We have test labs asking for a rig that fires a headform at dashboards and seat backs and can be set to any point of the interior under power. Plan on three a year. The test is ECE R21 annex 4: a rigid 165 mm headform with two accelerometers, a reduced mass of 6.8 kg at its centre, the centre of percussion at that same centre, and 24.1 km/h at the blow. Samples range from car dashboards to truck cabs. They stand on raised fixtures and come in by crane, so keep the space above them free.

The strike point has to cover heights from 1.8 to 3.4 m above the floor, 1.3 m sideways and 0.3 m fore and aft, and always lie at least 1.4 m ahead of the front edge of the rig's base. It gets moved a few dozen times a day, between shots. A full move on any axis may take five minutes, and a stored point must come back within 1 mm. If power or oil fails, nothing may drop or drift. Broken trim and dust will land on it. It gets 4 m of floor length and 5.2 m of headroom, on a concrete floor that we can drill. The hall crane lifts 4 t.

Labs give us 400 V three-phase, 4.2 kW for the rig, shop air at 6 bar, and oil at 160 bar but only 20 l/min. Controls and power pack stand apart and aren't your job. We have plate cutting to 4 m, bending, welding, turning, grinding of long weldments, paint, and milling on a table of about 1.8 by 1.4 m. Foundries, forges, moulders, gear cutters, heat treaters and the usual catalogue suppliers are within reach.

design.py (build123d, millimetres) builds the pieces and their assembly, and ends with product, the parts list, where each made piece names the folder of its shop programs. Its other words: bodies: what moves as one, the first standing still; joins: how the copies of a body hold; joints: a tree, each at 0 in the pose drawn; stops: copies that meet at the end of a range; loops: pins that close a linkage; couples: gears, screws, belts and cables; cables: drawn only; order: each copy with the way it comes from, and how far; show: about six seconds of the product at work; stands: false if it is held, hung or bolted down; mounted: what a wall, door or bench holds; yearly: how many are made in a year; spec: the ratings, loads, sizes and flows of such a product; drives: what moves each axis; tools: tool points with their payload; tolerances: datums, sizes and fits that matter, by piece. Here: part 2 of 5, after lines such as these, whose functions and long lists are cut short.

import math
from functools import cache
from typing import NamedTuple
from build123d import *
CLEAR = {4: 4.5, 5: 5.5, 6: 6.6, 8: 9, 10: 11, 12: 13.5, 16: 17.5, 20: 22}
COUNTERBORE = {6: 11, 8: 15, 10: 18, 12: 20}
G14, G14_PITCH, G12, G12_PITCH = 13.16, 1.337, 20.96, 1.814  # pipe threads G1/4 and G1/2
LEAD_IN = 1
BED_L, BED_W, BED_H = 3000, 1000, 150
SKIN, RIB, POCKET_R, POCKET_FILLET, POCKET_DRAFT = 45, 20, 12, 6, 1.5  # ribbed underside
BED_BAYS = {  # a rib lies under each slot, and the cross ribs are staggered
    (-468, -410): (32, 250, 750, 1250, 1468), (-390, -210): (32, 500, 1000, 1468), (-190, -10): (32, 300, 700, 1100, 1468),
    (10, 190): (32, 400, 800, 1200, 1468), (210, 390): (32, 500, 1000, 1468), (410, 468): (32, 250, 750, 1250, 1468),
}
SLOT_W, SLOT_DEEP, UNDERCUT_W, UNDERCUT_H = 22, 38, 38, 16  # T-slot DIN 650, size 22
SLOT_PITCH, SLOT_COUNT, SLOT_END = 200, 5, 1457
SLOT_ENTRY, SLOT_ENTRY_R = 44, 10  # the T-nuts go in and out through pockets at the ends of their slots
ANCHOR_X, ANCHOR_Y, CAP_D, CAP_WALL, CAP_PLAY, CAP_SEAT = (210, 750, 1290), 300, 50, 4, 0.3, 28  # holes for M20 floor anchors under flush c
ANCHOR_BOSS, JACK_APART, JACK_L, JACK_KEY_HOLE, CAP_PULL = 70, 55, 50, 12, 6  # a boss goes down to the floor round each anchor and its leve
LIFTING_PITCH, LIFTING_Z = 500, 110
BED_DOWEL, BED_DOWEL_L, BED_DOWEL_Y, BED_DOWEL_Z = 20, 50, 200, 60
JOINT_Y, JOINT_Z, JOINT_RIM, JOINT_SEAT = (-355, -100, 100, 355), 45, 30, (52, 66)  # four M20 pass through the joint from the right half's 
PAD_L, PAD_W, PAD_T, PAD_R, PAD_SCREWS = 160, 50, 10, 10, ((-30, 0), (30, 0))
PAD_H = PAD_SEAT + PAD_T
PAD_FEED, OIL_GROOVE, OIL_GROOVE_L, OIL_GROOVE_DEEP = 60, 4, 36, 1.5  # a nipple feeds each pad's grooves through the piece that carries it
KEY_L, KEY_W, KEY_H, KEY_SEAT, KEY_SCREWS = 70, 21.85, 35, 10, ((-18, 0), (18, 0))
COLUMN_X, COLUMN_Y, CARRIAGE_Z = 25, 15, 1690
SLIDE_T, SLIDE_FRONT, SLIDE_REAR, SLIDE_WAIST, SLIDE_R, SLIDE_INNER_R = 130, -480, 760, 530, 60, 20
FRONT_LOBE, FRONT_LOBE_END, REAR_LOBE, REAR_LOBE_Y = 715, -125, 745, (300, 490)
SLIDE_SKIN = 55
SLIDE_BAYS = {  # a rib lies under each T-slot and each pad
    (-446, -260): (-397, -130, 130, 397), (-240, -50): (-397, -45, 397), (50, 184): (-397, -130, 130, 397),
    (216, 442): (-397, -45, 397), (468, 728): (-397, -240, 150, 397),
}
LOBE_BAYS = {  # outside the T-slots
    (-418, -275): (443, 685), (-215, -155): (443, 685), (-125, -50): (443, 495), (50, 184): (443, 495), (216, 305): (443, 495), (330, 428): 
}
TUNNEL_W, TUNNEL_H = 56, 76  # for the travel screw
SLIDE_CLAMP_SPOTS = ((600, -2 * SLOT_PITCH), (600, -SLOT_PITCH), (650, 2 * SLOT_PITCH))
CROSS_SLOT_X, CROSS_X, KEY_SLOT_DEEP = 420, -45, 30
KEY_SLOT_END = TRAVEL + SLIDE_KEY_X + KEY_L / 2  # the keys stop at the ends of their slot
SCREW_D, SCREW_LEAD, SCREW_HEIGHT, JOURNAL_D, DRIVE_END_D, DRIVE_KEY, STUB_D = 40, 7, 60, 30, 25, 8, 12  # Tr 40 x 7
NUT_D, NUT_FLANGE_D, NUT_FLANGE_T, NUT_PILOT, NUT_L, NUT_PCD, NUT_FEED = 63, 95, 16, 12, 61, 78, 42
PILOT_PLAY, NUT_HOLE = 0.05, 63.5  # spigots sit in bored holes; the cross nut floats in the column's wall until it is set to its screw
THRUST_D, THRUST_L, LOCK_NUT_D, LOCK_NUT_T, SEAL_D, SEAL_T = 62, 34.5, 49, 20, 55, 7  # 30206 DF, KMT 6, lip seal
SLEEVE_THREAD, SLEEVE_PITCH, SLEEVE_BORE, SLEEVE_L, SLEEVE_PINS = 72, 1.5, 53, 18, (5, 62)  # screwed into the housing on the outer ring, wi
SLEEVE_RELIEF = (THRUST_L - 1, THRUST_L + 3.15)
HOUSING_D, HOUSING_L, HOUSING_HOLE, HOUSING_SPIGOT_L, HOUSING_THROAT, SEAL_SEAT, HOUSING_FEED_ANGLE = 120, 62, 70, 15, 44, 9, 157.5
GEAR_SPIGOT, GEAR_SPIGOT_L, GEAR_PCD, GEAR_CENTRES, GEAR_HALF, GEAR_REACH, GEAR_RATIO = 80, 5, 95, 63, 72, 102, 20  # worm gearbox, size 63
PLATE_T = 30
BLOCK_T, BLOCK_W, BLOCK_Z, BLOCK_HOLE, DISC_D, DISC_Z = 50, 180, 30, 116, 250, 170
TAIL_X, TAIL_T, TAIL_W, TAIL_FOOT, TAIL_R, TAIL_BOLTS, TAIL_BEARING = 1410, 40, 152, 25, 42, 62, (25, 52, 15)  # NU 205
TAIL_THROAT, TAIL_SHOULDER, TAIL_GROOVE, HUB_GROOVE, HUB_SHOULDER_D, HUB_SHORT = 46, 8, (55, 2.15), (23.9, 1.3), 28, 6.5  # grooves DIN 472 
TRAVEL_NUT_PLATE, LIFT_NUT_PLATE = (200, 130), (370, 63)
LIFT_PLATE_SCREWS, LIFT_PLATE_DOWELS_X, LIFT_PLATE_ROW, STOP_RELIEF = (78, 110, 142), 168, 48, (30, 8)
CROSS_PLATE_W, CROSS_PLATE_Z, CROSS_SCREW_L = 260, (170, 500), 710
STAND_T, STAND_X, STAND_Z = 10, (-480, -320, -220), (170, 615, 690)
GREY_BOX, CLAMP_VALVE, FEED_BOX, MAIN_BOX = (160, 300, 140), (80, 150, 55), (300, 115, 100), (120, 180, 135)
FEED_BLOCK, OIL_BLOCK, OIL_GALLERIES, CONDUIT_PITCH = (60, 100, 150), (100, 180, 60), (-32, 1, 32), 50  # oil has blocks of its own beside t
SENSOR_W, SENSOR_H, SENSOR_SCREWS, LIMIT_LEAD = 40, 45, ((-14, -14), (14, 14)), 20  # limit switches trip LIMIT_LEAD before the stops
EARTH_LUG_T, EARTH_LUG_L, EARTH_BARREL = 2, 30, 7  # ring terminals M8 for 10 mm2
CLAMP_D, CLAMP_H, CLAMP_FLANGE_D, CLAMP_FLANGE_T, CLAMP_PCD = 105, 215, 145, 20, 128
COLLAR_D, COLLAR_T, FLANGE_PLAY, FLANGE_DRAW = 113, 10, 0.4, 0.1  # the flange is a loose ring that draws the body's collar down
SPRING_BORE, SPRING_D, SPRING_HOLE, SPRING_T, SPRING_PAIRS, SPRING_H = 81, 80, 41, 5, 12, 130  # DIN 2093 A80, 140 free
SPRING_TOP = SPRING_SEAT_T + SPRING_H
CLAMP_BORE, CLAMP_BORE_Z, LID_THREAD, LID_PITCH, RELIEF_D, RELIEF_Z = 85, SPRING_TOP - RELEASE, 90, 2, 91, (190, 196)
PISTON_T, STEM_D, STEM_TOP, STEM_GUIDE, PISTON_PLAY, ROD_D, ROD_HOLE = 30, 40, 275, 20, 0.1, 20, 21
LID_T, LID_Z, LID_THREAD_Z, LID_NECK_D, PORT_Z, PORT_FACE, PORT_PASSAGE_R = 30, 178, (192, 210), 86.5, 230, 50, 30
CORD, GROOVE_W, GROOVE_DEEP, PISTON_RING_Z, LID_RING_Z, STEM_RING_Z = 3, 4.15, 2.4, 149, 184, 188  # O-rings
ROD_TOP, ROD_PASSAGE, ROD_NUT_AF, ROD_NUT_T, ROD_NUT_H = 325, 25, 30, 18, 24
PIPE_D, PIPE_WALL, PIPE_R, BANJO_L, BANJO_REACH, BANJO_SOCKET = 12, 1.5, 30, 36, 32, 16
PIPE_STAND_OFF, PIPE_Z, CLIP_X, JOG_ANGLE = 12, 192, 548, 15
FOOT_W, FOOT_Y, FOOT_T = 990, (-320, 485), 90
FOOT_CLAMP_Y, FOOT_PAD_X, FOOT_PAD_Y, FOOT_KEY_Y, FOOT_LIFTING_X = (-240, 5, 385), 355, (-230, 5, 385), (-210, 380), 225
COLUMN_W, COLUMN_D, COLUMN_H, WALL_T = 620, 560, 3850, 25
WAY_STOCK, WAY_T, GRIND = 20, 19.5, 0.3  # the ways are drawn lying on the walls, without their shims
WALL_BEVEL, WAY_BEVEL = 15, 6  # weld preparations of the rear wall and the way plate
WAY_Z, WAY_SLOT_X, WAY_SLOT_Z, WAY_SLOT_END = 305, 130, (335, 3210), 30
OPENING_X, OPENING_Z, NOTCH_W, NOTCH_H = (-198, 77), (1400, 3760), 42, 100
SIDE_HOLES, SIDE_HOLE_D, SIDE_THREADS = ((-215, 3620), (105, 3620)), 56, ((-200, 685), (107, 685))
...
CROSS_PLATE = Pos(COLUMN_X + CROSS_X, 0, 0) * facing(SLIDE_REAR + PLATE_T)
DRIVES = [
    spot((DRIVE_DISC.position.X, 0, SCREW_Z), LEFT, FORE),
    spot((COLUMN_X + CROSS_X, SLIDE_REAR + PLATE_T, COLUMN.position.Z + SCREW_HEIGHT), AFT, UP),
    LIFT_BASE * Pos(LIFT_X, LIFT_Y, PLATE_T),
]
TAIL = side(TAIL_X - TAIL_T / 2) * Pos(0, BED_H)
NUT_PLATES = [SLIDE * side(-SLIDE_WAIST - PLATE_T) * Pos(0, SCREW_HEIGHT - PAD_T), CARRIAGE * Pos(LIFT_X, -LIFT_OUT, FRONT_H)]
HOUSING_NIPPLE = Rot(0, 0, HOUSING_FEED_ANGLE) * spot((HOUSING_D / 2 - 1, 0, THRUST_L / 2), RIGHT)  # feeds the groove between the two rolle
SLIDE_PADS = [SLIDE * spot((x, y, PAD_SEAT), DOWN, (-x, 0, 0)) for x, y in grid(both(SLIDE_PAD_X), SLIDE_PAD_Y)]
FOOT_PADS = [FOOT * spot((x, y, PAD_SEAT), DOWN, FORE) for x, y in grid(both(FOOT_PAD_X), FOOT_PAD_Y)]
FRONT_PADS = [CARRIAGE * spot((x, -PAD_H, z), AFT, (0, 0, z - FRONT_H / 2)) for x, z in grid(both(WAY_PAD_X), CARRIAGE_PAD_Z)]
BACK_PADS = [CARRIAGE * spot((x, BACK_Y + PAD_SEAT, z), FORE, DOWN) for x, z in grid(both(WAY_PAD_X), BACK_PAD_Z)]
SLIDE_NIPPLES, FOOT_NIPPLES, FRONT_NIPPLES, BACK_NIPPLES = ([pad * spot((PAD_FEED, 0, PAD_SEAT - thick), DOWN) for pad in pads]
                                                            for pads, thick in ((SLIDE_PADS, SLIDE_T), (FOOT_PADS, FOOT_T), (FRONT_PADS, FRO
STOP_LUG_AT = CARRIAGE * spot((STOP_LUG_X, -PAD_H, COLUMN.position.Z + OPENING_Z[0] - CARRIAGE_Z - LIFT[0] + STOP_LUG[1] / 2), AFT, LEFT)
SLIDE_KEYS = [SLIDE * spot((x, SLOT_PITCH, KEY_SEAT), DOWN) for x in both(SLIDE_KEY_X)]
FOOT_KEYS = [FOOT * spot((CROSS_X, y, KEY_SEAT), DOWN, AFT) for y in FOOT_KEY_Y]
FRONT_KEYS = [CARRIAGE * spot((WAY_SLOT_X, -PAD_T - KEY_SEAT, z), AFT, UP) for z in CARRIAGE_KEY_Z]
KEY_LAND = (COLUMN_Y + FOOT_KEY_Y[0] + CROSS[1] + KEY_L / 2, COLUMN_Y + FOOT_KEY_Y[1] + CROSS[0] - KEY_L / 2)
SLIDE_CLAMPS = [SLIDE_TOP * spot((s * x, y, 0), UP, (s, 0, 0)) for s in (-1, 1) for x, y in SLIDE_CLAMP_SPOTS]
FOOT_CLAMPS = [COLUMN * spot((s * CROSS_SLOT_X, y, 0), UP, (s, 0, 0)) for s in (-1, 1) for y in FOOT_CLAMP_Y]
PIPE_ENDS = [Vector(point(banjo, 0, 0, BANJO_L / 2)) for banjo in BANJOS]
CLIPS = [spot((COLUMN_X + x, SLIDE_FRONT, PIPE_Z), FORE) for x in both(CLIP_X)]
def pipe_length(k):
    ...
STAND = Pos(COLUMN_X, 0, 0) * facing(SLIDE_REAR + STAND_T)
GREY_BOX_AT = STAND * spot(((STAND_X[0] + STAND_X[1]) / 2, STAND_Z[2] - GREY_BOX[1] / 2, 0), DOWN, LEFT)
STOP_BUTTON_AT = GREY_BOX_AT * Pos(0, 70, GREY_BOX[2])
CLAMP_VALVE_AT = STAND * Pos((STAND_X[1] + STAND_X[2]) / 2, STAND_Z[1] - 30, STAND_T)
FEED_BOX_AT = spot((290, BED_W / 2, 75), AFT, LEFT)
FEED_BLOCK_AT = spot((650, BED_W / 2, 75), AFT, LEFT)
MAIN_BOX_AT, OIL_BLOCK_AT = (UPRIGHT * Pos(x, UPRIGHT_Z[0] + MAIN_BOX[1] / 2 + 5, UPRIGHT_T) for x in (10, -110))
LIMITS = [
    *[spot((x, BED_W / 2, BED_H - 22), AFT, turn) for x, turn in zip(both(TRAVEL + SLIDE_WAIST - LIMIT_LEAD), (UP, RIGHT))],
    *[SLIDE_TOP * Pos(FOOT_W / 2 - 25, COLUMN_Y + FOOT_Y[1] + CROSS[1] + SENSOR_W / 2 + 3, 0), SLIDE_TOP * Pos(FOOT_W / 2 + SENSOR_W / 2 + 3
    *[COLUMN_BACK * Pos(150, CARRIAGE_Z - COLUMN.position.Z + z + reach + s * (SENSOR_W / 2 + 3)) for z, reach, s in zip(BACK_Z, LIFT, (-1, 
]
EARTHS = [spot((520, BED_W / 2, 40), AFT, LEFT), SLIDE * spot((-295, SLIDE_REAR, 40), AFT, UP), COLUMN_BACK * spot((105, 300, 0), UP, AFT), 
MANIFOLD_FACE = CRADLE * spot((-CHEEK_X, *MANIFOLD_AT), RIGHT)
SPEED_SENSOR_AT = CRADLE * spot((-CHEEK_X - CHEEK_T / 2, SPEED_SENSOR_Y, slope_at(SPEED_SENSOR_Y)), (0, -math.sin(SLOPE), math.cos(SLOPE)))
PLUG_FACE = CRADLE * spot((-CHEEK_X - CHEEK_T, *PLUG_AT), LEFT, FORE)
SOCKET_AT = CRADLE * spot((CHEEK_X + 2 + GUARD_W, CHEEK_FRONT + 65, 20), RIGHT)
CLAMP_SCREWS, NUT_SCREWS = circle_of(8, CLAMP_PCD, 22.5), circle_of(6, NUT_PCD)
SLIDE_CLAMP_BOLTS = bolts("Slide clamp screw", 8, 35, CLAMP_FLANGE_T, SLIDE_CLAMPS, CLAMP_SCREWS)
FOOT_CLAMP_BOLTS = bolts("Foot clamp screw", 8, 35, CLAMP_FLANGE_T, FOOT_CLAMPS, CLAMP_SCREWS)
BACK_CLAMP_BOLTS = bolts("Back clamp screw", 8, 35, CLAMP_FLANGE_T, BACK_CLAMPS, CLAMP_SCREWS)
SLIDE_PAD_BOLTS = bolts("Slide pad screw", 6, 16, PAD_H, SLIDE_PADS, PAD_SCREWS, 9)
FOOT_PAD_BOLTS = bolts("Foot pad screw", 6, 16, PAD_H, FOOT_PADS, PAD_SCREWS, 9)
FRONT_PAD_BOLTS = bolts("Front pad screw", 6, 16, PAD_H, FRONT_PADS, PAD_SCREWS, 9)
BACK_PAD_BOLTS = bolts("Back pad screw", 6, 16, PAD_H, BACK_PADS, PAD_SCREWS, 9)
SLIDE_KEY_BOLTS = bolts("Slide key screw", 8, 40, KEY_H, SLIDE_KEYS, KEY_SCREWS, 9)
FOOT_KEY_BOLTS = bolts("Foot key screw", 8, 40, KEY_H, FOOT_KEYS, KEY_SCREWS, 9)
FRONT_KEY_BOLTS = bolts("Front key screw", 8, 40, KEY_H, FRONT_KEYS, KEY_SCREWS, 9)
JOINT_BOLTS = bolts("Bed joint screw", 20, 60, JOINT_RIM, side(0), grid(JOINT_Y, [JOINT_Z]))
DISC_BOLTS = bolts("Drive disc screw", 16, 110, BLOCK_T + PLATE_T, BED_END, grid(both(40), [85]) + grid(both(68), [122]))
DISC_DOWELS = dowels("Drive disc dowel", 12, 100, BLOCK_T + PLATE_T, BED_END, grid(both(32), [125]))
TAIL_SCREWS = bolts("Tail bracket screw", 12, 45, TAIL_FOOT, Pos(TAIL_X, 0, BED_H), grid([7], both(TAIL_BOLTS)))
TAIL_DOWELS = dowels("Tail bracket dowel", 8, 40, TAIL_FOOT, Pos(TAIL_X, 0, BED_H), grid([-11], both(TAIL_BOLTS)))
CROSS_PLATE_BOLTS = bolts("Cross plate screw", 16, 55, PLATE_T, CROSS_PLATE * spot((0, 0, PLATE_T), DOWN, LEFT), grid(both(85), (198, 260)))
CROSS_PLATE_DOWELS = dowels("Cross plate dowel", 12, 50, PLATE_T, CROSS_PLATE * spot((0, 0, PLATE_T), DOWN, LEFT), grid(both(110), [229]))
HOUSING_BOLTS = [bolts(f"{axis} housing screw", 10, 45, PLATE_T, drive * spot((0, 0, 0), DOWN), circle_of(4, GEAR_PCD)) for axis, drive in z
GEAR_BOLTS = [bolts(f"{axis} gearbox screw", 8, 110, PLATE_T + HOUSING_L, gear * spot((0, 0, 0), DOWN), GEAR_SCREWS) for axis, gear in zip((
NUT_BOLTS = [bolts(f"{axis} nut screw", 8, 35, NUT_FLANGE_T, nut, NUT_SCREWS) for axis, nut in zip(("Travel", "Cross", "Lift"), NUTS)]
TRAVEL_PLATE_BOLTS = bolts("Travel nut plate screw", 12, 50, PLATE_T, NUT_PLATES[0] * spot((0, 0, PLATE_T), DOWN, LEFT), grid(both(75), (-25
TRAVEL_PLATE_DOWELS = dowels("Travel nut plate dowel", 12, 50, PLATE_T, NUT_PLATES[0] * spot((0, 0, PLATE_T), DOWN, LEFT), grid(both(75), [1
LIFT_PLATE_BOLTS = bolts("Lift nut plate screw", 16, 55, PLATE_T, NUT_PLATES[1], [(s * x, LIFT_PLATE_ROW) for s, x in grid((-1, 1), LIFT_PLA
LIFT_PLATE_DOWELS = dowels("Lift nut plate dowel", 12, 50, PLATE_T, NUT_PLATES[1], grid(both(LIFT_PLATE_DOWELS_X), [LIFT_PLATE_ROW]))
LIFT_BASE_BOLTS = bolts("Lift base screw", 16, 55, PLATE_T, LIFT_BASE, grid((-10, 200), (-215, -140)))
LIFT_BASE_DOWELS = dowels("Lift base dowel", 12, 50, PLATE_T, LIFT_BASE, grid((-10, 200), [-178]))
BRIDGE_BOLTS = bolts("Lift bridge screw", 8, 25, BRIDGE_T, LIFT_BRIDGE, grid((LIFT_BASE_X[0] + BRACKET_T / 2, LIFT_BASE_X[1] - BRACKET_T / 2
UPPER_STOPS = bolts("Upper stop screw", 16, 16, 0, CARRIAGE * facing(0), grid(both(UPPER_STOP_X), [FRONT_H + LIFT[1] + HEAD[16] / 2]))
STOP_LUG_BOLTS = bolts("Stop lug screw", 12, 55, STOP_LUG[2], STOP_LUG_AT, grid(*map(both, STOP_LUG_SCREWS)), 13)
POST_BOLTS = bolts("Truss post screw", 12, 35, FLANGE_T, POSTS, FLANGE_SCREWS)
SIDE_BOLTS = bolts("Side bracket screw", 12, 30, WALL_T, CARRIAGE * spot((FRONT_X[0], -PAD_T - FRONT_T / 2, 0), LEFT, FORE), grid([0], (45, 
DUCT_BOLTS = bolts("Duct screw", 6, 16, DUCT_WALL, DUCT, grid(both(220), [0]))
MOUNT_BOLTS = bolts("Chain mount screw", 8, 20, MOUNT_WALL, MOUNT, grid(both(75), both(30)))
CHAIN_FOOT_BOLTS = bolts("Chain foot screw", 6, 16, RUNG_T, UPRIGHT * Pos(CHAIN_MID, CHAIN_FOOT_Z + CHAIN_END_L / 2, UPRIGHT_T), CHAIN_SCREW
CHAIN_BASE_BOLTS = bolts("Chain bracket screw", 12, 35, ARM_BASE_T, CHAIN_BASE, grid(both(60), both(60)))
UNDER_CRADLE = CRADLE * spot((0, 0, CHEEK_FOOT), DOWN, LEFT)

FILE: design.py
BAR_BOLTS = bolts("Front bar screw", 10, 35, PLATE_T, UNDER_CRADLE, grid(both(80), [CHEEK_FRONT + PLATE_T / 2 + 1]), 11)
WALL_SCREWS = grid([0], (-110, -30, 130, 290))
WALL_BOLTS = bolts("Cradle wall screw", 12, 65, CHEEK_T, [CRADLE * spot((s * CHEEK_X, CHEEK_REAR - PLATE_T / 2, 0), (s, 0, 0), (0, s, 0)) for s in (-1, 1)], WALL_SCREWS, 14)
WELL_MOUTHS = [round(slope_at(y + WELL_D / 2) - CHEEK_SEAM) for y in CHEEK_BOLTS_Y]
CHEEK_BOLTS = [bolts(name, 16, length, mouth, CRADLE * Pos(0, 0, CHEEK_SEAM), grid(both(CHEEK_X + CHEEK_T / 2), [y]), mouth - length + CHEEK_BOLT_REACH)
               for name, length, y, mouth in zip(("Short cheek screw", "Long cheek screw"), (120, 200), CHEEK_BOLTS_Y, WELL_MOUTHS)]
WALL_DOWELS = [CRADLE * spot((s * CHEEK_X, CHEEK_REAR - PLATE_T / 2, z), (s, 0, 0), UP) for s in (-1, 1) for z in WALL_DOWELS_Z]
SEAT_WASHERS = [joint.seats[hand] * spot((0, 0, joint.grip - joint.sunk), DOWN) for hand in (0, 1) for joint in CHEEK_BOLTS]
CUP_BOLTS = bolts("Pivot housing screw", 10, 35, CUP_FLANGE_T, CUPS, circle_of(6, CUP_PCD, 30))
GUARD_BOLTS = bolts("Guard screw", 8, 20, GUARD_T, GUARD, grid([CHEEK_T / 2 - 2], (-105, 300)))
HEAD_BOLT = bolts("Headform screw", 12, 100, HEAD_GRIP, HEADFORM, [(0, 0)])
WEIGHT_BOLTS = bolts("Counterweight screw", 12, 65, WEIGHT_T, WEIGHT, WEIGHT_SCREWS, 16)
LEVER_BOLTS = [bolts(f"{hand} lever screw", 10, 40, LEVER_T, YOKE * spot((0, 0, s * LEVER_AT), (0, 0, s)), [(x, s * y) for x, y in PUSH_SCREWS]) for hand, s in (("Left", -1), ("Right", 1))]

STAND_BOLTS = bolts("Box stand screw", 12, 30, STAND_T, STAND * spot((0, 0, STAND_T), DOWN, LEFT), grid((-STAND_X[0] - 25, -STAND_X[1] + 25), (192, 228)))
EAR_T, EAR = 4, 22  # fixing lugs of the boxes
GREY_BOX_BOLTS = bolts("Terminal box screw", 6, 12, EAR_T, GREY_BOX_AT, grid(both(GREY_BOX[0] / 2 - 20), [-GREY_BOX[1] / 2 - EAR / 2]))
FEED_BOX_BOLTS = bolts("Feed box screw", 8, 20, EAR_T, FEED_BOX_AT, grid(both(FEED_BOX[0] / 2 + EAR / 2), [30]))
MAIN_BOX_BOLTS = bolts("Distributor screw", 6, 12, EAR_T, MAIN_BOX_AT, grid(both(MAIN_BOX[0] / 2 - 20), [MAIN_BOX[1] / 2 + EAR / 2]))
FEED_BLOCK_BOLTS = bolts("Feed block screw", 10, 170, FEED_BLOCK[2], FEED_BLOCK_AT, grid(both(17), [0]))
OIL_BLOCK_BOLTS = bolts("Oil manifold screw", 8, 20, UPRIGHT_T, OIL_BLOCK_AT * spot((0, 0, 0), DOWN), grid(both(20), both(60)))
STOP_BUTTON_BOLTS = bolts("Stop button screw", 4, 60, 53, STOP_BUTTON_AT, ((-20, -27), (20, 27)))
CLAMP_VALVE_BOLTS = bolts("Clamp valve screw", 5, 65, CLAMP_VALVE[2], CLAMP_VALVE_AT, grid(both(28), [-55]))
MANIFOLD_BOLTS = bolts("Valve block screw", 8, 160, MANIFOLD[2], MANIFOLD_FACE, grid(both(40), (-45, 5)))
LIMIT_BOLTS = [bolts(f"{axis} limit screw", 5, 55, SENSOR_H, LIMITS[2 * k : 2 * k + 2], SENSOR_SCREWS) for k, axis in enumerate(("Travel", "Cross", "Lift"))]
SPEED_SENSOR_BOLTS = bolts("Speed sensor screw", 5, 80, SPEED_SENSOR[2], SPEED_SENSOR_AT, grid([8], both(22)))
PLUG_BOLTS = bolts("Test socket screw", 5, 16, 6, PLUG_FACE, grid(both(24), [0]))
SOCKET_BOLTS = bolts("Sensor socket screw", 4, 10, 6, SOCKET_AT, grid([0], both(32)))
EARTH_BOLTS = bolts("Earth screw", 8, 16, EARTH_LUG_T, EARTHS, [(0, 0)])
CLIP_BOLTS = bolts("Pipe clip screw", 6, 30, 20, CLIPS, grid([0], both(16)))


# ---------------------------------------------------------------- bed
SLOTS_Y = [SLOT_PITCH * (k - SLOT_COUNT // 2) for k in range(SLOT_COUNT)]


def bed_slots(half):
    """Where the T-slots lie, and where the keys' slot."""
    key = both(SLOT_PITCH)[half]
    return [y for y in SLOTS_Y if y != key], key


def slot_entries(half):
    return [panel((SLOT_END - SLOT_ENTRY, SLOT_END), (y - SLOT_ENTRY / 2, y + SLOT_ENTRY / 2), SLOT_ENTRY_R) for y in bed_slots(half)[0] if y]


def joint_seats():
    """Milled from below into the rim, for the heads of the joint's screws."""
    return [panel((JOINT_RIM, JOINT_RIM + 2 * RIB), (y - JOINT_SEAT[0] / 2, y + JOINT_SEAT[0] / 2), PAD_R) for y in JOINT_Y]


def bed_pockets():
    with BuildPart(mode=Mode.PRIVATE) as bosses:
        with BuildSketch():
            with Locations(*[(x + JACK_APART / 2, y) for x, y in ANCHORS]):
                SlotCenterToCenter(JACK_APART, ANCHOR_BOSS)
        extrude(amount=BED_H, taper=-POCKET_DRAFT)
    return cast_pockets(BED_BAYS, BED_H - SKIN, bosses.part)


def bed_holes(half):
    frame = BEDS[half]
    jacks = [tapped(20, (*at, 0), UP, JACK_L + 5) for at in JACKS]
    holes = [Drilled((x, y, BED_H), DOWN, CAP_D, CAP_SEAT, flat=True) for x, y in ANCHORS]
    holes += [Drilled((x, y, BED_H - CAP_SEAT), DOWN, CLEAR[20], BED_H - CAP_SEAT) for x, y in ANCHORS]
    holes += jacks + [Drilled((*jack.at[:2], BED_H), DOWN, JACK_KEY_HOLE, BED_H - jack.depth) for jack in jacks]
    holes += [tapped(20, (LIFTING_PITCH * (k + 0.5), s * BED_W / 2, LIFTING_Z), (0, -s, 0), 32) for k in range(3) for s in (-1, 1)]
    holes += [Drilled((0, y, BED_DOWEL_Z), RIGHT, BED_DOWEL, BED_DOWEL_L / 2 + 2, ream=True) for y in both(BED_DOWEL_Y)]
    holes += LIMIT_BOLTS[0].some(2 * half, 2).threads(frame)
    if not half:
        return holes + JOINT_BOLTS.threads(frame, JOINT_RIM + 4) + DISC_BOLTS.threads(frame) + DISC_DOWELS.holes(frame)
    holes += [Drilled((0, y, JOINT_Z), RIGHT, CLEAR[20], JOINT_RIM) for y in JOINT_Y]
    return holes + TAIL_SCREWS.threads(frame) + TAIL_DOWELS.holes(frame) + FEED_BOX_BOLTS.threads(frame) + FEED_BLOCK_BOLTS.threads(frame) + EARTH_BOLTS.some(0, 1).threads(frame)


def bed_half(half):
    tees, key = bed_slots(half)
    with BuildPart() as bed:
        Box(BED_L / 2, BED_W, BED_H, align=(Align.MIN, Align.CENTER, Align.MIN))
        add(bed_pockets(), mode=Mode.SUBTRACT)
        for width, height in ((SLOT_W, SLOT_DEEP), (UNDERCUT_W, UNDERCUT_H)):
            with BuildSketch(Plane.XY.offset(BED_H - SLOT_DEEP)):
                with Locations(*grid([0], tees)):
                    SlotCenterToCenter(2 * SLOT_END - SLOT_ENTRY, width)
            extrude(amount=height, mode=Mode.SUBTRACT)
        extrude([Pos(0, 0, BED_H) * entry for entry in slot_entries(half)], amount=SLOT_DEEP, dir=DOWN, mode=Mode.SUBTRACT)
        with BuildSketch(Plane((0, key, BED_H))):
            SlotOverall(2 * KEY_SLOT_END, SLOT_W)
        extrude(amount=-KEY_SLOT_DEEP, mode=Mode.SUBTRACT)
        if half:
            extrude(joint_seats(), amount=JOINT_SEAT[1], dir=UP, mode=Mode.SUBTRACT)
        drill(bed_holes(half))
    return bed.part


def make_left_bed():
    return bed_half(0)


def make_right_bed():
    return bed_half(1)


def drive_block_holes():
    return DISC_BOLTS.passages(DRIVE_BLOCK, high=BLOCK_T) + DISC_DOWELS.holes(DRIVE_BLOCK, 0, BLOCK_T)


def make_drive_block():
    with BuildPart() as block:
        with BuildSketch():
            add(panel(both(BLOCK_W / 2), (BLOCK_Z, SCREW_Z)))
            with Locations((0, SCREW_Z)):
                Circle(BLOCK_W / 2)
                Circle(BLOCK_HOLE / 2, mode=Mode.SUBTRACT)
        extrude(amount=BLOCK_T)
        drill(drive_block_holes())
    return block.part


def drive_plate_holes(axis, frame):
    """Where a bearing housing and its gearbox are screwed to a plate."""
    return HOUSING_BOLTS[axis].passages(frame) + GEAR_BOLTS[axis].passages(frame, low=HOUSING_L)


def drive_disc_holes():
    return DISC_BOLTS.passages(DRIVE_DISC, low=BLOCK_T) + DISC_DOWELS.holes(DRIVE_DISC, BLOCK_T) + drive_plate_holes(0, DRIVE_DISC)


def make_drive_disc():
    with BuildPart() as disc:
        with BuildSketch():
            with Locations((0, DISC_Z)):
                Circle(DISC_D / 2)
            with Locations((0, SCREW_Z)):
                Circle(HOUSING_HOLE / 2, mode=Mode.SUBTRACT)
        extrude(amount=PLATE_T)
        drill(drive_disc_holes())
    return disc.part


def tail_bracket_holes():
    return TAIL_SCREWS.passages(TAIL) + TAIL_DOWELS.holes(TAIL, 0)


def tail_bracket_face():
    half = [(TAIL_W / 2, 0), (TAIL_W / 2, TAIL_FOOT), (TAIL_R, TAIL_FOOT, 8), (TAIL_R, SCREW_HEIGHT)]
    with BuildSketch() as face:
        add(outline(half + [(-x, *rest) for x, *rest in reversed(half)]))
        with Locations((0, SCREW_HEIGHT)):
            Circle(TAIL_R)
            Circle(TAIL_THROAT / 2, mode=Mode.SUBTRACT)
    return face.face()


def make_tail_bracket():
    with BuildPart() as bracket:
        extrude(tail_bracket_face(), amount=TAIL_T, dir=UP)
        barrel(TAIL_BEARING[1], TAIL_SHOULDER, TAIL_T, Pos(0, SCREW_HEIGHT), Mode.SUBTRACT)  # seat of the NU 205
        barrel(TAIL_GROOVE[0], 0, TAIL_GROOVE[1], Pos(0, SCREW_HEIGHT, TAIL_SHOULDER + TAIL_BEARING[2]), Mode.SUBTRACT)
        chamfer([e for e in bracket.edges().filter_by(GeomType.CIRCLE).group_by(Axis.Z)[-1] if abs(e.radius - TAIL_BEARING[1] / 2) < 0.01], LEAD_IN)
        drill(tail_bracket_holes())
    return bracket.part


# ---------------------------------------------------------------- screw drives
def housing_outside():
    spigot = HOUSING_HOLE - PILOT_PLAY
    return [(spigot - 2 * LEAD_IN, -HOUSING_SPIGOT_L), (spigot, LEAD_IN - HOUSING_SPIGOT_L), (spigot, 0),
            (HOUSING_D - 2 * LEAD_IN, 0), (HOUSING_D, LEAD_IN), (HOUSING_D, HOUSING_L - LEAD_IN), (HOUSING_D - 2 * LEAD_IN, HOUSING_L)]


HOUSING_STEP = HOUSING_L - GEAR_SPIGOT_L - 1


def housing_inside():
    """Seats for the gearbox's spigot, the sleeve, the 30206 DF and the lip seal."""
    (floor, top), relief = SLEEVE_RELIEF, SLEEVE_THREAD + 0.5
    return [(GEAR_SPIGOT + 2 * LEAD_IN, HOUSING_L), (GEAR_SPIGOT, HOUSING_L - LEAD_IN), (GEAR_SPIGOT, HOUSING_STEP), (SLEEVE_THREAD, HOUSING_STEP), (SLEEVE_THREAD, top), (relief, top), (relief, floor),
            (THRUST_D + 2 * LEAD_IN, floor), (THRUST_D, floor - LEAD_IN), (THRUST_D, 0),
            (SEAL_D + LEAD_IN, 0), (SEAL_D, -LEAD_IN), (SEAL_D, -SEAL_SEAT), (HOUSING_THROAT, -SEAL_SEAT), (HOUSING_THROAT, -HOUSING_SPIGOT_L)]


def bearing_housing_holes():
    feed = spot_faced_nipple_holes(HERE, HOUSING_NIPPLE, (HOUSING_D - THRUST_D) / 2)
    return feed + HOUSING_BOLTS[0].threads(DRIVES[0]) + GEAR_BOLTS[0].passages(DRIVES[0], high=HOUSING_L)


@cache
def make_bearing_housing():
    with BuildPart() as housing:
        revolve(section(*housing_outside(), *housing_inside()))
        drill(bearing_housing_holes())
    return housing.part


def bearing_sleeve_holes():
    """For a pin spanner."""
    return [Drilled((*at, SLEEVE_L), DOWN, SLEEVE_PINS[0], 6) for at in circle_of(2, SLEEVE_PINS[1])]


@cache
def make_bearing_sleeve():
    with BuildPart() as sleeve:
        barrel(SLEEVE_THREAD, 0, SLEEVE_L)
        chamfer(sleeve.edges().filter_by(GeomType.CIRCLE), LEAD_IN)
        barrel(SLEEVE_BORE, 0, SLEEVE_L, mode=Mode.SUBTRACT)
        drill(bearing_sleeve_holes())
    return sleeve.part


def travel_nut_plate_holes():
    return TRAVEL_PLATE_BOLTS.passages(NUT_PLATES[0]) + TRAVEL_PLATE_DOWELS.holes(NUT_PLATES[0], 0) + NUT_BOLTS[0].threads(NUT_PLATES[0], PLATE_T)


def make_travel_nut_plate():
    low = PAD_T - SCREW_HEIGHT
    with BuildPart() as plate:
        with BuildSketch():
            add(panel(both(TRAVEL_NUT_PLATE[0] / 2), (low, low + TRAVEL_NUT_PLATE[1]), 10))
            Circle(NUT_D / 2, mode=Mode.SUBTRACT)
        extrude(amount=PLATE_T)
        drill(travel_nut_plate_holes())
    return plate.part

def lift_nut_plate_holes():
    return LIFT_PLATE_BOLTS.passages(NUT_PLATES[1]) + LIFT_PLATE_DOWELS.holes(NUT_PLATES[1], 0) + NUT_BOLTS[2].threads(NUT_PLATES[1], PLATE_T)


def make_lift_nut_plate():
    heel, half, nose = LIFT_OUT - PAD_T, LIFT_NUT_PLATE[0] / 2, LIFT_NUT_PLATE[1]
    with BuildPart() as plate:
        with BuildSketch():
            add(outline([(-half, heel), (-half, heel - FRONT_T, 10), (-nose, -nose, 30), (nose, -nose, 30), (half, heel - FRONT_T, 10), (half, heel)]))
            with Locations((UPPER_STOP_X - LIFT_X, heel)):
                RectangleRounded(STOP_RELIEF[0], 2 * STOP_RELIEF[1], 2, mode=Mode.SUBTRACT)  # for the head of the upper stop
            Circle(NUT_D / 2, mode=Mode.SUBTRACT)
        extrude(amount=PLATE_T)
        drill(lift_nut_plate_holes())
    return plate.part


# ---------------------------------------------------------------- slide
def pad_holes():
    return SLIDE_PAD_BOLTS.some(0, 2).passages(SLIDE_PADS[0]) + [Drilled((PAD_FEED, 0, PAD_H), DOWN, 3, PAD_H)]


def oil_grooves():
    """Three grooves across the pad, and one along it that joins them."""
    near, far = both((OIL_GROOVE_L - OIL_GROOVE) / 2)
    return [((x, near), (x, far)) for x in (-PAD_FEED, 0, PAD_FEED)] + [((-PAD_FEED, far), (PAD_FEED, far))]


@cache
def make_way_pad():
    with BuildPart() as pad:
        with BuildSketch():
            RectangleRounded(PAD_L, PAD_W, PAD_R)
        extrude(amount=PAD_H)
        with BuildSketch(Plane.XY.offset(PAD_H)):
            for start, end in oil_grooves():
                SlotCenterPoint((Vector(start) + Vector(end)) / 2, end, OIL_GROOVE)
        extrude(amount=-OIL_GROOVE_DEEP, mode=Mode.SUBTRACT)
        drill(pad_holes())
    return pad.part


def key_holes():
    return SLIDE_KEY_BOLTS.some(0, 2).passages(SLIDE_KEYS[0])


@cache
def make_guide_key():
    with BuildPart() as key:
        with BuildSketch():
            SlotOverall(KEY_L, KEY_W)
        extrude(amount=KEY_H)
        chamfer(key.edges().group_by(Axis.Z)[-1], LEAD_IN)
        drill(key_holes())
    return key.part


def slide_corners():
    right = [(FRONT_LOBE, SLIDE_FRONT, SLIDE_R), (FRONT_LOBE, FRONT_LOBE_END, SLIDE_R / 2), (SLIDE_WAIST, FRONT_LOBE_END, SLIDE_INNER_R), (SLIDE_WAIST, REAR_LOBE_Y[0], SLIDE_INNER_R),
             (REAR_LOBE, REAR_LOBE_Y[0], SLIDE_R), (REAR_LOBE, REAR_LOBE_Y[1], SLIDE_R), (SLIDE_WAIST, REAR_LOBE_Y[1], SLIDE_INNER_R), (SLIDE_WAIST, SLIDE_REAR, SLIDE_R / 2)]
    return right + [(-x, y, r) for x, y, r in reversed(right)]


def slide_pockets():
    left_lobes = {ys: (-b, -a) for ys, (a, b) in LOBE_BAYS.items()}
    return [pocket for bays in (SLIDE_BAYS, LOBE_BAYS, left_lobes) for pocket in cast_pockets(bays, SLIDE_T - SLIDE_SKIN)]


def slide_tunnel():
    """The channel of the travel screw, cast through from end to end."""
    lean = TUNNEL_H * math.tan(math.radians(POCKET_DRAFT))
    face = outline([(-TUNNEL_W / 2 - lean, 0), (TUNNEL_W / 2 + lean, 0), (TUNNEL_W / 2, TUNNEL_H, 20), (-TUNNEL_W / 2, TUNNEL_H, 20)])
    return Solid.extrude(side(-FRONT_LOBE) * face, (2 * FRONT_LOBE, 0, 0))


def slide_holes():
    holes = [Drilled(point(SLIDE.inverse() * c, 0, 0, 0), DOWN, ROD_PASSAGE, SLIDE_T) for c in SLIDE_CLAMPS]
    holes += feed_holes(SLIDE, SLIDE_NIPPLES, SLIDE_T) + TRAVEL_PLATE_DOWELS.holes(SLIDE) + CROSS_PLATE_DOWELS.holes(SLIDE)
    for joint in (SLIDE_CLAMP_BOLTS, SLIDE_PAD_BOLTS, SLIDE_KEY_BOLTS, TRAVEL_PLATE_BOLTS, CROSS_PLATE_BOLTS, EARTH_BOLTS.some(1, 1), STAND_BOLTS, LIMIT_BOLTS[1], CLIP_BOLTS):
        holes += joint.threads(SLIDE)
    return holes


def make_slide():
    with BuildPart() as slide:
        extrude(outline(slide_corners()), amount=SLIDE_T, dir=UP)
        add([*slide_pockets(), slide_tunnel()], mode=Mode.SUBTRACT)
        with BuildSketch(Plane.XZ.offset(-SLIDE_REAR)):
            with Locations(*grid(both(CROSS_SLOT_X), [SLIDE_T - SLOT_DEEP])):
                Rectangle(SLOT_W, SLOT_DEEP, align=(Align.CENTER, Align.MIN))
                Rectangle(UNDERCUT_W, UNDERCUT_H, align=(Align.CENTER, Align.MIN))
        extrude(amount=SLIDE_REAR - SLIDE_FRONT, mode=Mode.SUBTRACT)
        with BuildSketch(Plane.XY.offset(SLIDE_T)):
            for edge, land in zip((SLIDE_FRONT, SLIDE_REAR), KEY_LAND):
                with Locations((CROSS_X, edge)):
                    SlotOverall(2 * abs(land - edge), SLOT_W, rotation=90)
        extrude(amount=-KEY_SLOT_DEEP, mode=Mode.SUBTRACT)
        key_seats(SLIDE_KEYS, SLIDE)
        pad_seats(SLIDE_PADS, SLIDE)
        drill(slide_holes())
    return slide.part


def cross_plate_holes():
    return CROSS_PLATE_BOLTS.passages(CROSS_PLATE) + CROSS_PLATE_DOWELS.holes(CROSS_PLATE, 0) + drive_plate_holes(1, CROSS_PLATE)


def make_cross_plate():
    with BuildPart() as plate:
        with BuildSketch():
            add(panel(both(CROSS_PLATE_W / 2), CROSS_PLATE_Z))
            with Locations((0, CROSS_PLATE_Z[1])):
                Circle(CROSS_PLATE_W / 2)
            with Locations((0, DRIVES[1].position.Z)):
                Circle(HOUSING_HOLE / 2, mode=Mode.SUBTRACT)
        extrude(amount=PLATE_T)
        drill(cross_plate_holes())
    return plate.part


def box_stand_holes():
    return STAND_BOLTS.passages(STAND) + GREY_BOX_BOLTS.threads(STAND, STAND_T) + CLAMP_VALVE_BOLTS.threads(STAND, STAND_T)


def make_box_stand():
    (left, middle, right), (low, wing, top) = STAND_X, STAND_Z
    with BuildPart() as stand:
        with BuildSketch():
            add(outline([(left, low, 5), (middle, low, 5), (middle, wing - 120, 10), (right, wing - 120, 5), (right, wing, 5), (middle, wing, 10), (middle, top, 5), (left, top, 5)]))
        extrude(amount=STAND_T)
        drill(box_stand_holes())
    return stand.part


# ---------------------------------------------------------------- clamps
def clamp_body_outside():
    return [(COLLAR_D - 2 * LEAD_IN, 0), (COLLAR_D, LEAD_IN), (COLLAR_D, COLLAR_T - LEAD_IN), (COLLAR_D - 2 * LEAD_IN, COLLAR_T),
            (CLAMP_D, COLLAR_T), (CLAMP_D, CLAMP_H - LEAD_IN), (CLAMP_D - 2 * LEAD_IN, CLAMP_H)]


def clamp_body_inside():
    return [(LID_THREAD, CLAMP_H), (LID_THREAD, RELIEF_Z[1]), (RELIEF_D, RELIEF_Z[1]), (RELIEF_D, RELIEF_Z[0]), (CLAMP_BORE + LEAD_IN, RELIEF_Z[0]), (CLAMP_BORE, RELIEF_Z[0] - 2 * LEAD_IN),
            (CLAMP_BORE, CLAMP_BORE_Z), (SPRING_BORE, CLAMP_BORE_Z), (SPRING_BORE, 0)]


@cache
def make_clamp_body():
    with BuildPart() as body:
        revolve(section(*clamp_body_outside(), *clamp_body_inside()))
    return body.part


def clamp_flange_outside():
    return [(CLAMP_FLANGE_D - 2 * LEAD_IN, FLANGE_DRAW), (CLAMP_FLANGE_D, FLANGE_DRAW + LEAD_IN), (CLAMP_FLANGE_D, CLAMP_FLANGE_T - LEAD_IN), (CLAMP_FLANGE_D - 2 * LEAD_IN, CLAMP_FLANGE_T)]


def clamp_flange_inside():
    recess, bore = COLLAR_D + FLANGE_PLAY, CLAMP_D + FLANGE_PLAY
    return [(recess + LEAD_IN, FLANGE_DRAW), (recess, FLANGE_DRAW + LEAD_IN / 2), (recess, COLLAR_T), (bore + LEAD_IN, COLLAR_T), (bore, COLLAR_T + LEAD_IN / 2), (bore, CLAMP_FLANGE_T)]


def clamp_flange_holes():
    return SLIDE_CLAMP_BOLTS.some(0, len(CLAMP_SCREWS)).passages(SLIDE_CLAMPS[0])


@cache
def make_clamp_flange():
    with BuildPart() as flange:
        revolve(section(*clamp_flange_outside(), *reversed(clamp_flange_inside())))
        drill(clamp_flange_holes())
    return flange.part


def ring_groove(d, z, inside=False):
    """Cuts the groove of an O-ring into the diameter d."""
    root = d + (2 if inside else -2) * GROOVE_DEEP
    edge = d + (-1 if inside else 1)
    revolve(section((edge, z - GROOVE_W / 2), (root, z - GROOVE_W / 2), (root, z + GROOVE_W / 2), (edge, z + GROOVE_W / 2)), mode=Mode.SUBTRACT)


def clamp_lid_holes():
    port = [Drilled((CLAMP_D / 2, 0, PORT_Z), LEFT, 24, CLAMP_D / 2 - PORT_FACE, flat=True), tapped(G14, (PORT_FACE, 0, PORT_Z), LEFT, 13, pitch=G14_PITCH)._replace(depth=22)]
    spanner = [Drilled((0, y, CLAMP_H + LID_T), DOWN, 8, 8) for y in both(38)]
    return port + spanner + [Drilled((PORT_PASSAGE_R + 2, 0, LID_Z), UP, 6, PORT_Z - LID_Z)]


def clamp_lid_section():
    land, top = CLAMP_BORE - PISTON_PLAY, CLAMP_H + LID_T
    return [(STEM_D + LEAD_IN, LID_Z), (land - LEAD_IN, LID_Z), (land, LID_Z + LEAD_IN), (land, LID_THREAD_Z[0]), (LID_THREAD - 3, LID_THREAD_Z[0]), (LID_THREAD, LID_THREAD_Z[0] + 1.5),
            (LID_THREAD, LID_THREAD_Z[1]), (LID_NECK_D, LID_THREAD_Z[1]), (LID_NECK_D, CLAMP_H), (CLAMP_D - 2 * LEAD_IN, CLAMP_H), (CLAMP_D, CLAMP_H + LEAD_IN),
            (CLAMP_D, top - 2 * LEAD_IN), (CLAMP_D - 4 * LEAD_IN, top), (STEM_D, top), (STEM_D, LID_Z + LEAD_IN)]


@cache
def make_clamp_lid():
    with BuildPart() as lid:
        revolve(section(*clamp_lid_section()))
        ring_groove(CLAMP_BORE, LID_RING_Z)
        ring_groove(STEM_D, STEM_RING_Z, inside=True)
        drill(clamp_lid_holes())
    return lid.part


def piston_outside():
    stem, head, low, high = STEM_D - PISTON_PLAY, CLAMP_BORE - PISTON_PLAY, SPRING_TOP - STEM_GUIDE, SPRING_TOP + PISTON_T
    return [(stem - 2 * LEAD_IN, low), (stem, low + LEAD_IN), (stem, SPRING_TOP), (head - LEAD_IN, SPRING_TOP), (head, SPRING_TOP + LEAD_IN / 2),
            (head, high - LEAD_IN), (head - 2 * LEAD_IN, high), (stem, high), (stem, STEM_TOP - 2 * LEAD_IN), (stem - 2 * LEAD_IN, STEM_TOP)]


@cache
def make_clamp_piston():
    with BuildPart() as piston:
        revolve(section(*piston_outside(), (ROD_HOLE, STEM_TOP), (ROD_HOLE, SPRING_TOP - STEM_GUIDE)))
        ring_groove(CLAMP_BORE, PISTON_RING_Z)
    return piston.part


def straight_tube(d, wall, length):
    with BuildPart() as tube:
        with BuildSketch():
            Circle(d / 2)
            Circle(d / 2 - wall, mode=Mode.SUBTRACT)
        extrude(amount=length)
    return tube.part


def make_lobe_pipe():
    return straight_tube(PIPE_D, PIPE_WALL, pipe_length(0))


def make_short_foot_pipe():
    return straight_tube(PIPE_D, PIPE_WALL, pipe_length(6))


def make_long_foot_pipe():
    return straight_tube(PIPE_D, PIPE_WALL, pipe_length(7))


def make_back_pipe():
    return straight_tube(PIPE_D, PIPE_WALL, pipe_length(12))


def bent_pipe(corners):
    with BuildPart() as pipe:
        with BuildLine() as path:
            FilletPolyline(*corners, radius=PIPE_R)
        with BuildSketch(Plane(corners[0], z_dir=Vector(corners[1]) - Vector(corners[0]))):
            Circle(PIPE_D / 2)
            Circle(PIPE_D / 2 - PIPE_WALL, mode=Mode.SUBTRACT)
        sweep(path=path.wire())
    return pipe.part


def jog_pipe_corners():
    (near_x, near_y), (far_x, far_y) = SLIDE_CLAMP_SPOTS[1:]
    step, length = far_x - near_x, far_y - near_y - 2 * BANJO_SOCKET
    run = step / math.tan(math.radians(JOG_ANGLE))
    return [(0, 0, 0), (0, 0, (length - run) / 2), (step, 0, (length + run) / 2), (step, 0, length)]


def make_jog_pipe():
    return bent_pipe(jog_pipe_corners())


def front_pipe_corners():
    x, y, z = PIPE_ENDS[3] - Vector(COLUMN_X, BANJO_SOCKET, 0)
    front = SLIDE_FRONT - PIPE_STAND_OFF
    return [(-x, y, z), (-x, front, z), (-x, front, PIPE_Z), (x, front, PIPE_Z), (x, front, z), (x, y, z)]


def make_front_pipe():
    return bent_pipe(front_pipe_corners())


# ---------------------------------------------------------------- column
def foot_holes():
    holes = [Drilled(point(FOOT.inverse() * c, 0, 0, 0), DOWN, ROD_PASSAGE, FOOT_T) for c in FOOT_CLAMPS]
    holes += [tapped(20, (x, FOOT_Y[0], FOOT_T / 2), AFT, 32) for x in both(FOOT_LIFTING_X)]
    return holes + feed_holes(FOOT, FOOT_NIPPLES, FOOT_T) + FOOT_CLAMP_BOLTS.threads(FOOT) + FOOT_PAD_BOLTS.threads(FOOT) + FOOT_KEY_BOLTS.threads(FOOT)


def make_foot():
    with BuildPart() as foot:
        extrude(panel(both(FOOT_W / 2), FOOT_Y), amount=FOOT_T, dir=UP)
        key_seats(FOOT_KEYS, FOOT)
        pad_seats(FOOT_PADS, FOOT)
        drill(foot_holes())
    return foot.part


def side_wall_holes():
    return [tapped(16, (*at, WALL_T), DOWN, WALL_T, through=True) for at in SIDE_THREADS]


@cache
def make_side_wall():
    with BuildPart() as wall:
        with BuildSketch():
            add(panel(both(COLUMN_D / 2), (0, WALL_H)))
            with Locations(*SIDE_HOLES):
                Circle(SIDE_HOLE_D / 2, mode=Mode.SUBTRACT)
            with Locations((SIDE_SLOT_Y, sum(SIDE_SLOT_Z) / 2)):
                SlotOverall(SIDE_SLOT_Z[1] - SIDE_SLOT_Z[0], SIDE_SLOT_W, rotation=90, mode=Mode.SUBTRACT)
            with Locations((SIDE_SLOT_Y, SIDE_NOTCH[1])):
                SlotOverall(SIDE_NOTCH[0], SIDE_SLOT_W, mode=Mode.SUBTRACT)
        extrude(amount=WALL_T)
        drill(side_wall_holes())
    return wall.part


def make_front_wall():
    with BuildPart() as wall:
        with BuildSketch():
            add(panel(both(INNER_X), (0, WALL_H)))
            add(panel(OPENING_X, OPENING_Z, 12), mode=Mode.SUBTRACT)
            with Locations((CROSS_X, 0)):
                RectangleRounded(NOTCH_W, 2 * NOTCH_H, 5, mode=Mode.SUBTRACT)
        extrude(amount=WALL_T)
    return wall.part


def rear_wall_holes():
    return NUT_BOLTS[1].threads(REAR_WALL, WALL_T) + CHAIN_BASE_BOLTS.threads(REAR_WALL, WALL_T) + LIMIT_BOLTS[2].threads(REAR_WALL) + EARTH_BOLTS.some(2, 1).threads(REAR_WALL, WALL_T)


def weld_bevels(plate, size):
    """Bevels the two long edges of a plate's underside."""
    chamfer(plate.faces().sort_by(Axis.Z)[0].outer_wire().edges().filter_by(Axis.Y), size)


def make_rear_wall():
    with BuildPart() as wall:
        with BuildSketch():
            add(panel(both(INNER_X), (0, WALL_H)))
            with Locations((CROSS_X, SCREW_HEIGHT)):
                Circle(NUT_HOLE / 2, mode=Mode.SUBTRACT)
            with Locations(CABLE_ENTRY):
                Circle(CABLE_HOLE / 2, mode=Mode.SUBTRACT)
        extrude(amount=WALL_T)
        weld_bevels(wall, WALL_BEVEL)
        drill(rear_wall_holes())
    return wall.part


def way_plate_holes():
    return UPPER_STOPS.threads(WAY_PLATE, WAY_T)


def way_slot(width):
    ends = (WAY_SLOT_Z[0] + WAY_SLOT_END / 2, WAY_SLOT_Z[1])
    with BuildSketch() as slot:
        add(panel((WAY_SLOT_X - width / 2, WAY_SLOT_X + width / 2), ends))
        with Locations(*grid([WAY_SLOT_X], ends)):
            Circle(WAY_SLOT_END / 2)  # run-outs for the grinding wheel
    return slot.face()


def make_way_plate():
    with BuildPart() as plate:
        extrude(panel(both(COLUMN_W / 2), (WAY_Z, COLUMN_H)) - panel(OPENING_X, OPENING_Z, 12) - way_slot(SLOT_W), amount=WAY_T, dir=UP)
        weld_bevels(plate, WAY_BEVEL)
        drill(way_plate_holes())
    return plate.part


@cache
def make_rear_way():
    with BuildPart() as strip:
        extrude(panel(both(REAR_WAY_W / 2), REAR_WAY_Z), amount=WAY_T, dir=UP)
    return strip.part


@cache
def make_diaphragm():
    with BuildPart() as plate:
        with BuildSketch():
            Rectangle(2 * INNER_X, 2 * INNER_Y)
            chamfer(vertices(), 20)
            RectangleRounded(2 * (INNER_X - DIAPHRAGM_RIM), 2 * (INNER_Y - DIAPHRAGM_RIM), 60, mode=Mode.SUBTRACT)
        extrude(amount=DIAPHRAGM_T)
    return plate.part


def top_plate_holes():
    return LIFT_BASE_BOLTS.threads(TOP_PLATE, PLATE_T) + LIFT_BASE_DOWELS.holes(TOP_PLATE)


def make_top_plate():
    with BuildPart() as plate:
        with BuildSketch():
            Rectangle(COLUMN_W, COLUMN_D)
            with Locations(CABLE_EXIT):
                Circle(CABLE_HOLE / 2, mode=Mode.SUBTRACT)
        extrude(amount=PLATE_T)
        drill(top_plate_holes())
    return plate.part


@cache
def make_gusset():
    with BuildPart() as gusset:
        extrude(outline([(15, 0), (GUSSET_W, 0), (GUSSET_W, GUSSET_LAND), (GUSSET_LAND, GUSSET_H), (0, GUSSET_H), (0, 15)]), amount=WALL_T, dir=UP)
    return gusset.part


def lift_base_holes():
    return LIFT_BASE_BOLTS.passages(LIFT_BASE) + LIFT_BASE_DOWELS.holes(LIFT_BASE, 0) + drive_plate_holes(2, LIFT_BASE)


def make_lift_base():
    with BuildPart() as base:
        with BuildSketch():
            add(panel(LIFT_BASE_X, LIFT_BASE_Y, 5))
            with Locations((LIFT_X, LIFT_Y)):
                Circle(HOUSING_HOLE / 2, mode=Mode.SUBTRACT)
        extrude(amount=PLATE_T)
        drill(lift_base_holes())
    return base.part


def lift_cheek_holes(hand):
    return BRIDGE_BOLTS.some(2 * hand, 2).threads(LIFT_CHEEKS[hand])


def make_left_lift_cheek():
    front, (step, rear, low) = LIFT_BASE_Y[0] + 5, BRACKET_STEP
    with BuildPart() as cheek:
        extrude(outline([(front, 0), (rear, 0), (rear, low, 10), (step + 20, low, 20), (step, BRACKET_H), (front, BRACKET_H)]), amount=BRACKET_T, dir=UP)
        drill(lift_cheek_holes(0))
    return cheek.part


def make_right_lift_cheek():
    front = LIFT_BASE_Y[0] + 5
    with BuildPart() as cheek:
        extrude(panel((front, front + RIGHT_CHEEK_L), (0, BRACKET_H)), amount=BRACKET_T, dir=UP)
        drill(lift_cheek_holes(1))
    return cheek.part


def lift_bridge_holes():
    return BRIDGE_BOLTS.passages(LIFT_BRIDGE)


def make_lift_bridge():
    with BuildPart() as bridge:
        with BuildSketch():
            add(panel(LIFT_BASE_X, (LIFT_BASE_Y[0], LIFT_BASE_Y[0] + BRIDGE_L), 5))
            with Locations((LIFT_X, LIFT_Y)):
                Circle(BRIDGE_HOLE / 2, mode=Mode.SUBTRACT)
        extrude(amount=BRIDGE_T)
        drill(lift_bridge_holes())
    return bridge.part


@cache
def make_lift_rib():
    with BuildPart() as rib:
        extrude(outline([(0, 0), (-BRACKET_RIB, 0), (-BRACKET_RIB, -BRACKET_T), (-BRACKET_T, -BRACKET_RIB), (0, -BRACKET_RIB)]), amount=BRACKET_T, dir=UP)
    return rib.part


def chain_base_holes():
    return CHAIN_BASE_BOLTS.passages(CHAIN_BASE)


def make_chain_base():
    with BuildPart() as base:
        with BuildSketch():
            RectangleRounded(ARM_BASE, ARM_BASE, 10)
            Circle(15, mode=Mode.SUBTRACT)  # vents the tube
        extrude(amount=ARM_BASE_T)
        drill(chain_base_holes())
    return base.part


def box_section(width, height, wall):
    return panel(both(width / 2), both(height / 2), 2 * wall) - panel(both(width / 2 - wall), both(height / 2 - wall), wall)


def make_chain_arm():
    with BuildPart() as tube:
        extrude(box_section(ARM_TUBE, ARM_TUBE, ARM_TUBE_WALL), amount=ARM_TUBE_L, dir=UP)
    return tube.part


def chain_upright_holes():
    return CHAIN_FOOT_BOLTS.threads(UPRIGHT, UPRIGHT_T) + MAIN_BOX_BOLTS.threads(UPRIGHT, UPRIGHT_T) + OIL_BLOCK_BOLTS.passages(UPRIGHT)


def make_chain_upright():
    (left, step, right), (low, middle, top) = UPRIGHT_X, UPRIGHT_Z
    with BuildPart() as plate:
        extrude(outline([(step, low, 5), (right, low, 5), (right, middle, 20), (CHAIN_X[1] + 50, middle + 120, 20), (CHAIN_X[1] + 50, top, 5), (left, top, 5), (left, middle, 5), (step, middle, 10)]), amount=UPRIGHT_T, dir=UP)
        drill(chain_upright_holes())
    return plate.part


def oil_port(large, at, along, depth):
    """A port G1/2 or G1/4, drilled on to depth."""
    return (tapped(G12, at, along, 16, pitch=G12_PITCH) if large else tapped(G14, at, along, 13, pitch=G14_PITCH))._replace(depth=depth)


OIL_PORT_Z, PRESSURE_PORT_Y, FOOT_PORTS_Y = CHAIN_DEEP / 2, 60, both(60)


def oil_manifold_holes():
    """Three galleries side by side: pressure, tank, and the clamps' release line. Each goes up the chain and down to the clamp valve."""
    (wide, high, deep), (pressure, tank, release), inlet = OIL_BLOCK, OIL_GALLERIES, CONDUIT_PITCH / 2
    holes = [oil_port(True, (x, high / 2, OIL_PORT_Z), FORE, high / 2 - y + G12) for x, y in ((pressure, inlet), (tank, -inlet))]
    holes += [oil_port(True, (-wide / 2, y, OIL_PORT_Z), RIGHT, max(wide / 2 + x, 22)) for x, y in ((pressure, inlet), (tank, -inlet))]
    holes += [oil_port(False, (pressure, PRESSURE_PORT_Y, deep), DOWN, deep - OIL_PORT_Z), oil_port(False, (tank, -high / 2, OIL_PORT_Z), AFT, high / 2 - inlet)]
    holes += [oil_port(False, (release, s * high / 2, OIL_PORT_Z), (0, -s, 0), high / 2) for s in (-1, 1)]
    return holes + [oil_port(False, (release, y, deep), DOWN, deep - OIL_PORT_Z) for y in FOOT_PORTS_Y] + OIL_BLOCK_BOLTS.threads(OIL_BLOCK_AT)


def make_oil_manifold():
    with BuildPart() as block:
        Box(*OIL_BLOCK, align=BASE)
        drill(oil_manifold_holes())
        drill_points(oil_manifold_holes()[:2])
    return block.part


FEED_PORT_Z = FEED_BOX[2] + CONDUIT_PITCH / 2


def feed_block_holes():
    """Pressure and tank pass straight through, from the power pack's hoses to the rig's."""
    wide, _, deep = FEED_BLOCK
    ports = [oil_port(True, (s * wide / 2, y, FEED_PORT_Z), (-s, 0, 0), wide / 2) for s, y in grid((-1, 1), both(CONDUIT_PITCH / 2))]
    screws = FEED_BLOCK_BOLTS.passages(FEED_BLOCK_AT, low=deep / 2)
    return ports + screws + [hole._replace(at=(*hole.at[:2], 0), along=UP) for hole in screws]


def make_feed_block():
    with BuildPart() as block:
        Box(*FEED_BLOCK, align=BASE)
        drill(feed_block_holes())
    return block.part


# ---------------------------------------------------------------- carriage
def tie_holes(thick):
    return [Drilled((x, z, thick), DOWN, CLEAR[20], thick) for x, z in grid(both(TIE_X), TIE_Z)]


def front_plate_face():
    left, right = LIFT_X - NUT_NOTCH_W / 2, LIFT_X + NUT_NOTCH_W / 2
    return outline([(FRONT_X[0], 0), (FRONT_X[1], 0), (FRONT_X[1], FRONT_H), (right, FRONT_H), (right, FRONT_H - NUT_NOTCH_H, 20), (left, FRONT_H - NUT_NOTCH_H, 20), (left, FRONT_H), (FRONT_X[0], FRONT_H)])

def front_plate_holes():
    holes = tie_holes(FRONT_T) + feed_holes(FRONT_PLATE, FRONT_NIPPLES, FRONT_T) + LIFT_PLATE_DOWELS.holes(FRONT_PLATE)
    for joint in (FRONT_PAD_BOLTS, FRONT_KEY_BOLTS, POST_BOLTS, SIDE_BOLTS, LIFT_PLATE_BOLTS, STOP_LUG_BOLTS):
        holes += joint.threads(FRONT_PLATE)
    return holes


TUBE_SPOTS, TUBE_SEAT_D = grid(both(TIE_X), TIE_Z[1:3]), SPACER_D + TUBE_SEAT_PLAY


def make_front_plate():
    with BuildPart() as plate:
        with BuildSketch():
            add(front_plate_face())
            add(panel(*FRONT_WINDOW, FRONT_WINDOW_R), mode=Mode.SUBTRACT)
        extrude(amount=FRONT_T)
        key_seats(FRONT_KEYS, FRONT_PLATE)
        pad_seats(FRONT_PADS, FRONT_PLATE)
        pad_seats([STOP_LUG_AT], FRONT_PLATE, STOP_LUG[:2])
        with Locations(*TUBE_SPOTS):
            Cylinder(TUBE_SEAT_D / 2, TUBE_SEAT, align=BASE, mode=Mode.SUBTRACT)
        drill(front_plate_holes())
    return plate.part


def stop_lug_holes():
    return STOP_LUG_BOLTS.passages(STOP_LUG_AT)


def make_stop_lug():
    with BuildPart() as lug:
        with BuildSketch():
            RectangleRounded(*STOP_LUG[:2], PAD_R)
        extrude(amount=STOP_LUG[2])
        drill(stop_lug_holes())
    return lug.part


def back_plate_holes():
    return tie_holes(PLATE_T) + feed_holes(BACK_PLATE, BACK_NIPPLES, PLATE_T) + BACK_PAD_BOLTS.threads(BACK_PLATE) + BACK_CLAMP_BOLTS.threads(BACK_PLATE) + MOUNT_BOLTS.threads(BACK_PLATE) + EARTH_BOLTS.some(3, 1).threads(BACK_PLATE)


def make_back_plate():
    with BuildPart() as plate:
        with BuildSketch():
            add(panel(both(BACK_W / 2), BACK_Z, BACK_R))
            add(panel(*BACK_WINDOW, BACK_R), mode=Mode.SUBTRACT)
        extrude(amount=PLATE_T)
        pad_seats(BACK_PADS, BACK_PLATE)
        with BuildSketch(Plane.XY.offset(PLATE_T)):  # the shims' seats run out to the edges
            with Locations(*grid(both(BACK_W / 2), TIE_Z[1:3])):
                SlotCenterToCenter(BACK_W - 2 * TIE_X, TUBE_SEAT_D)
        extrude(amount=-TUBE_SEAT, mode=Mode.SUBTRACT)
        drill(back_plate_holes())
    return plate.part


SPACER_L = BACK_Y + PAD_T + 2 * TUBE_SEAT - SHIM_T


@cache
def make_spacer_tube():
    return straight_tube(SPACER_D, SPACER_WALL, SPACER_L)


def side_bracket_holes():
    return SIDE_BOLTS.passages(SIDE_PLATE) + DUCT_BOLTS.threads(SIDE_PLATE)


def make_side_bracket():
    with BuildPart() as bracket:
        with BuildSketch():
            add(outline(SIDE_BRACKET))
            add([outline(window) for window in SIDE_BRACKET_WINDOWS], mode=Mode.SUBTRACT)
        extrude(amount=WALL_T)
        drill(side_bracket_holes())
    return bracket.part


def driver_holes(joint, frame, height, wall):
    """Holes in the far wall of a box section, for the screws and their driver."""
    return [Drilled(point(frame.inverse() * seat, 0, 0, height), DOWN, COUNTERBORE[joint.m] + 1, wall) for seat in joint.seats]


def duct_holes():
    return driver_holes(DUCT_BOLTS, DUCT, DUCT_H, DUCT_WALL) + DUCT_BOLTS.passages(DUCT)
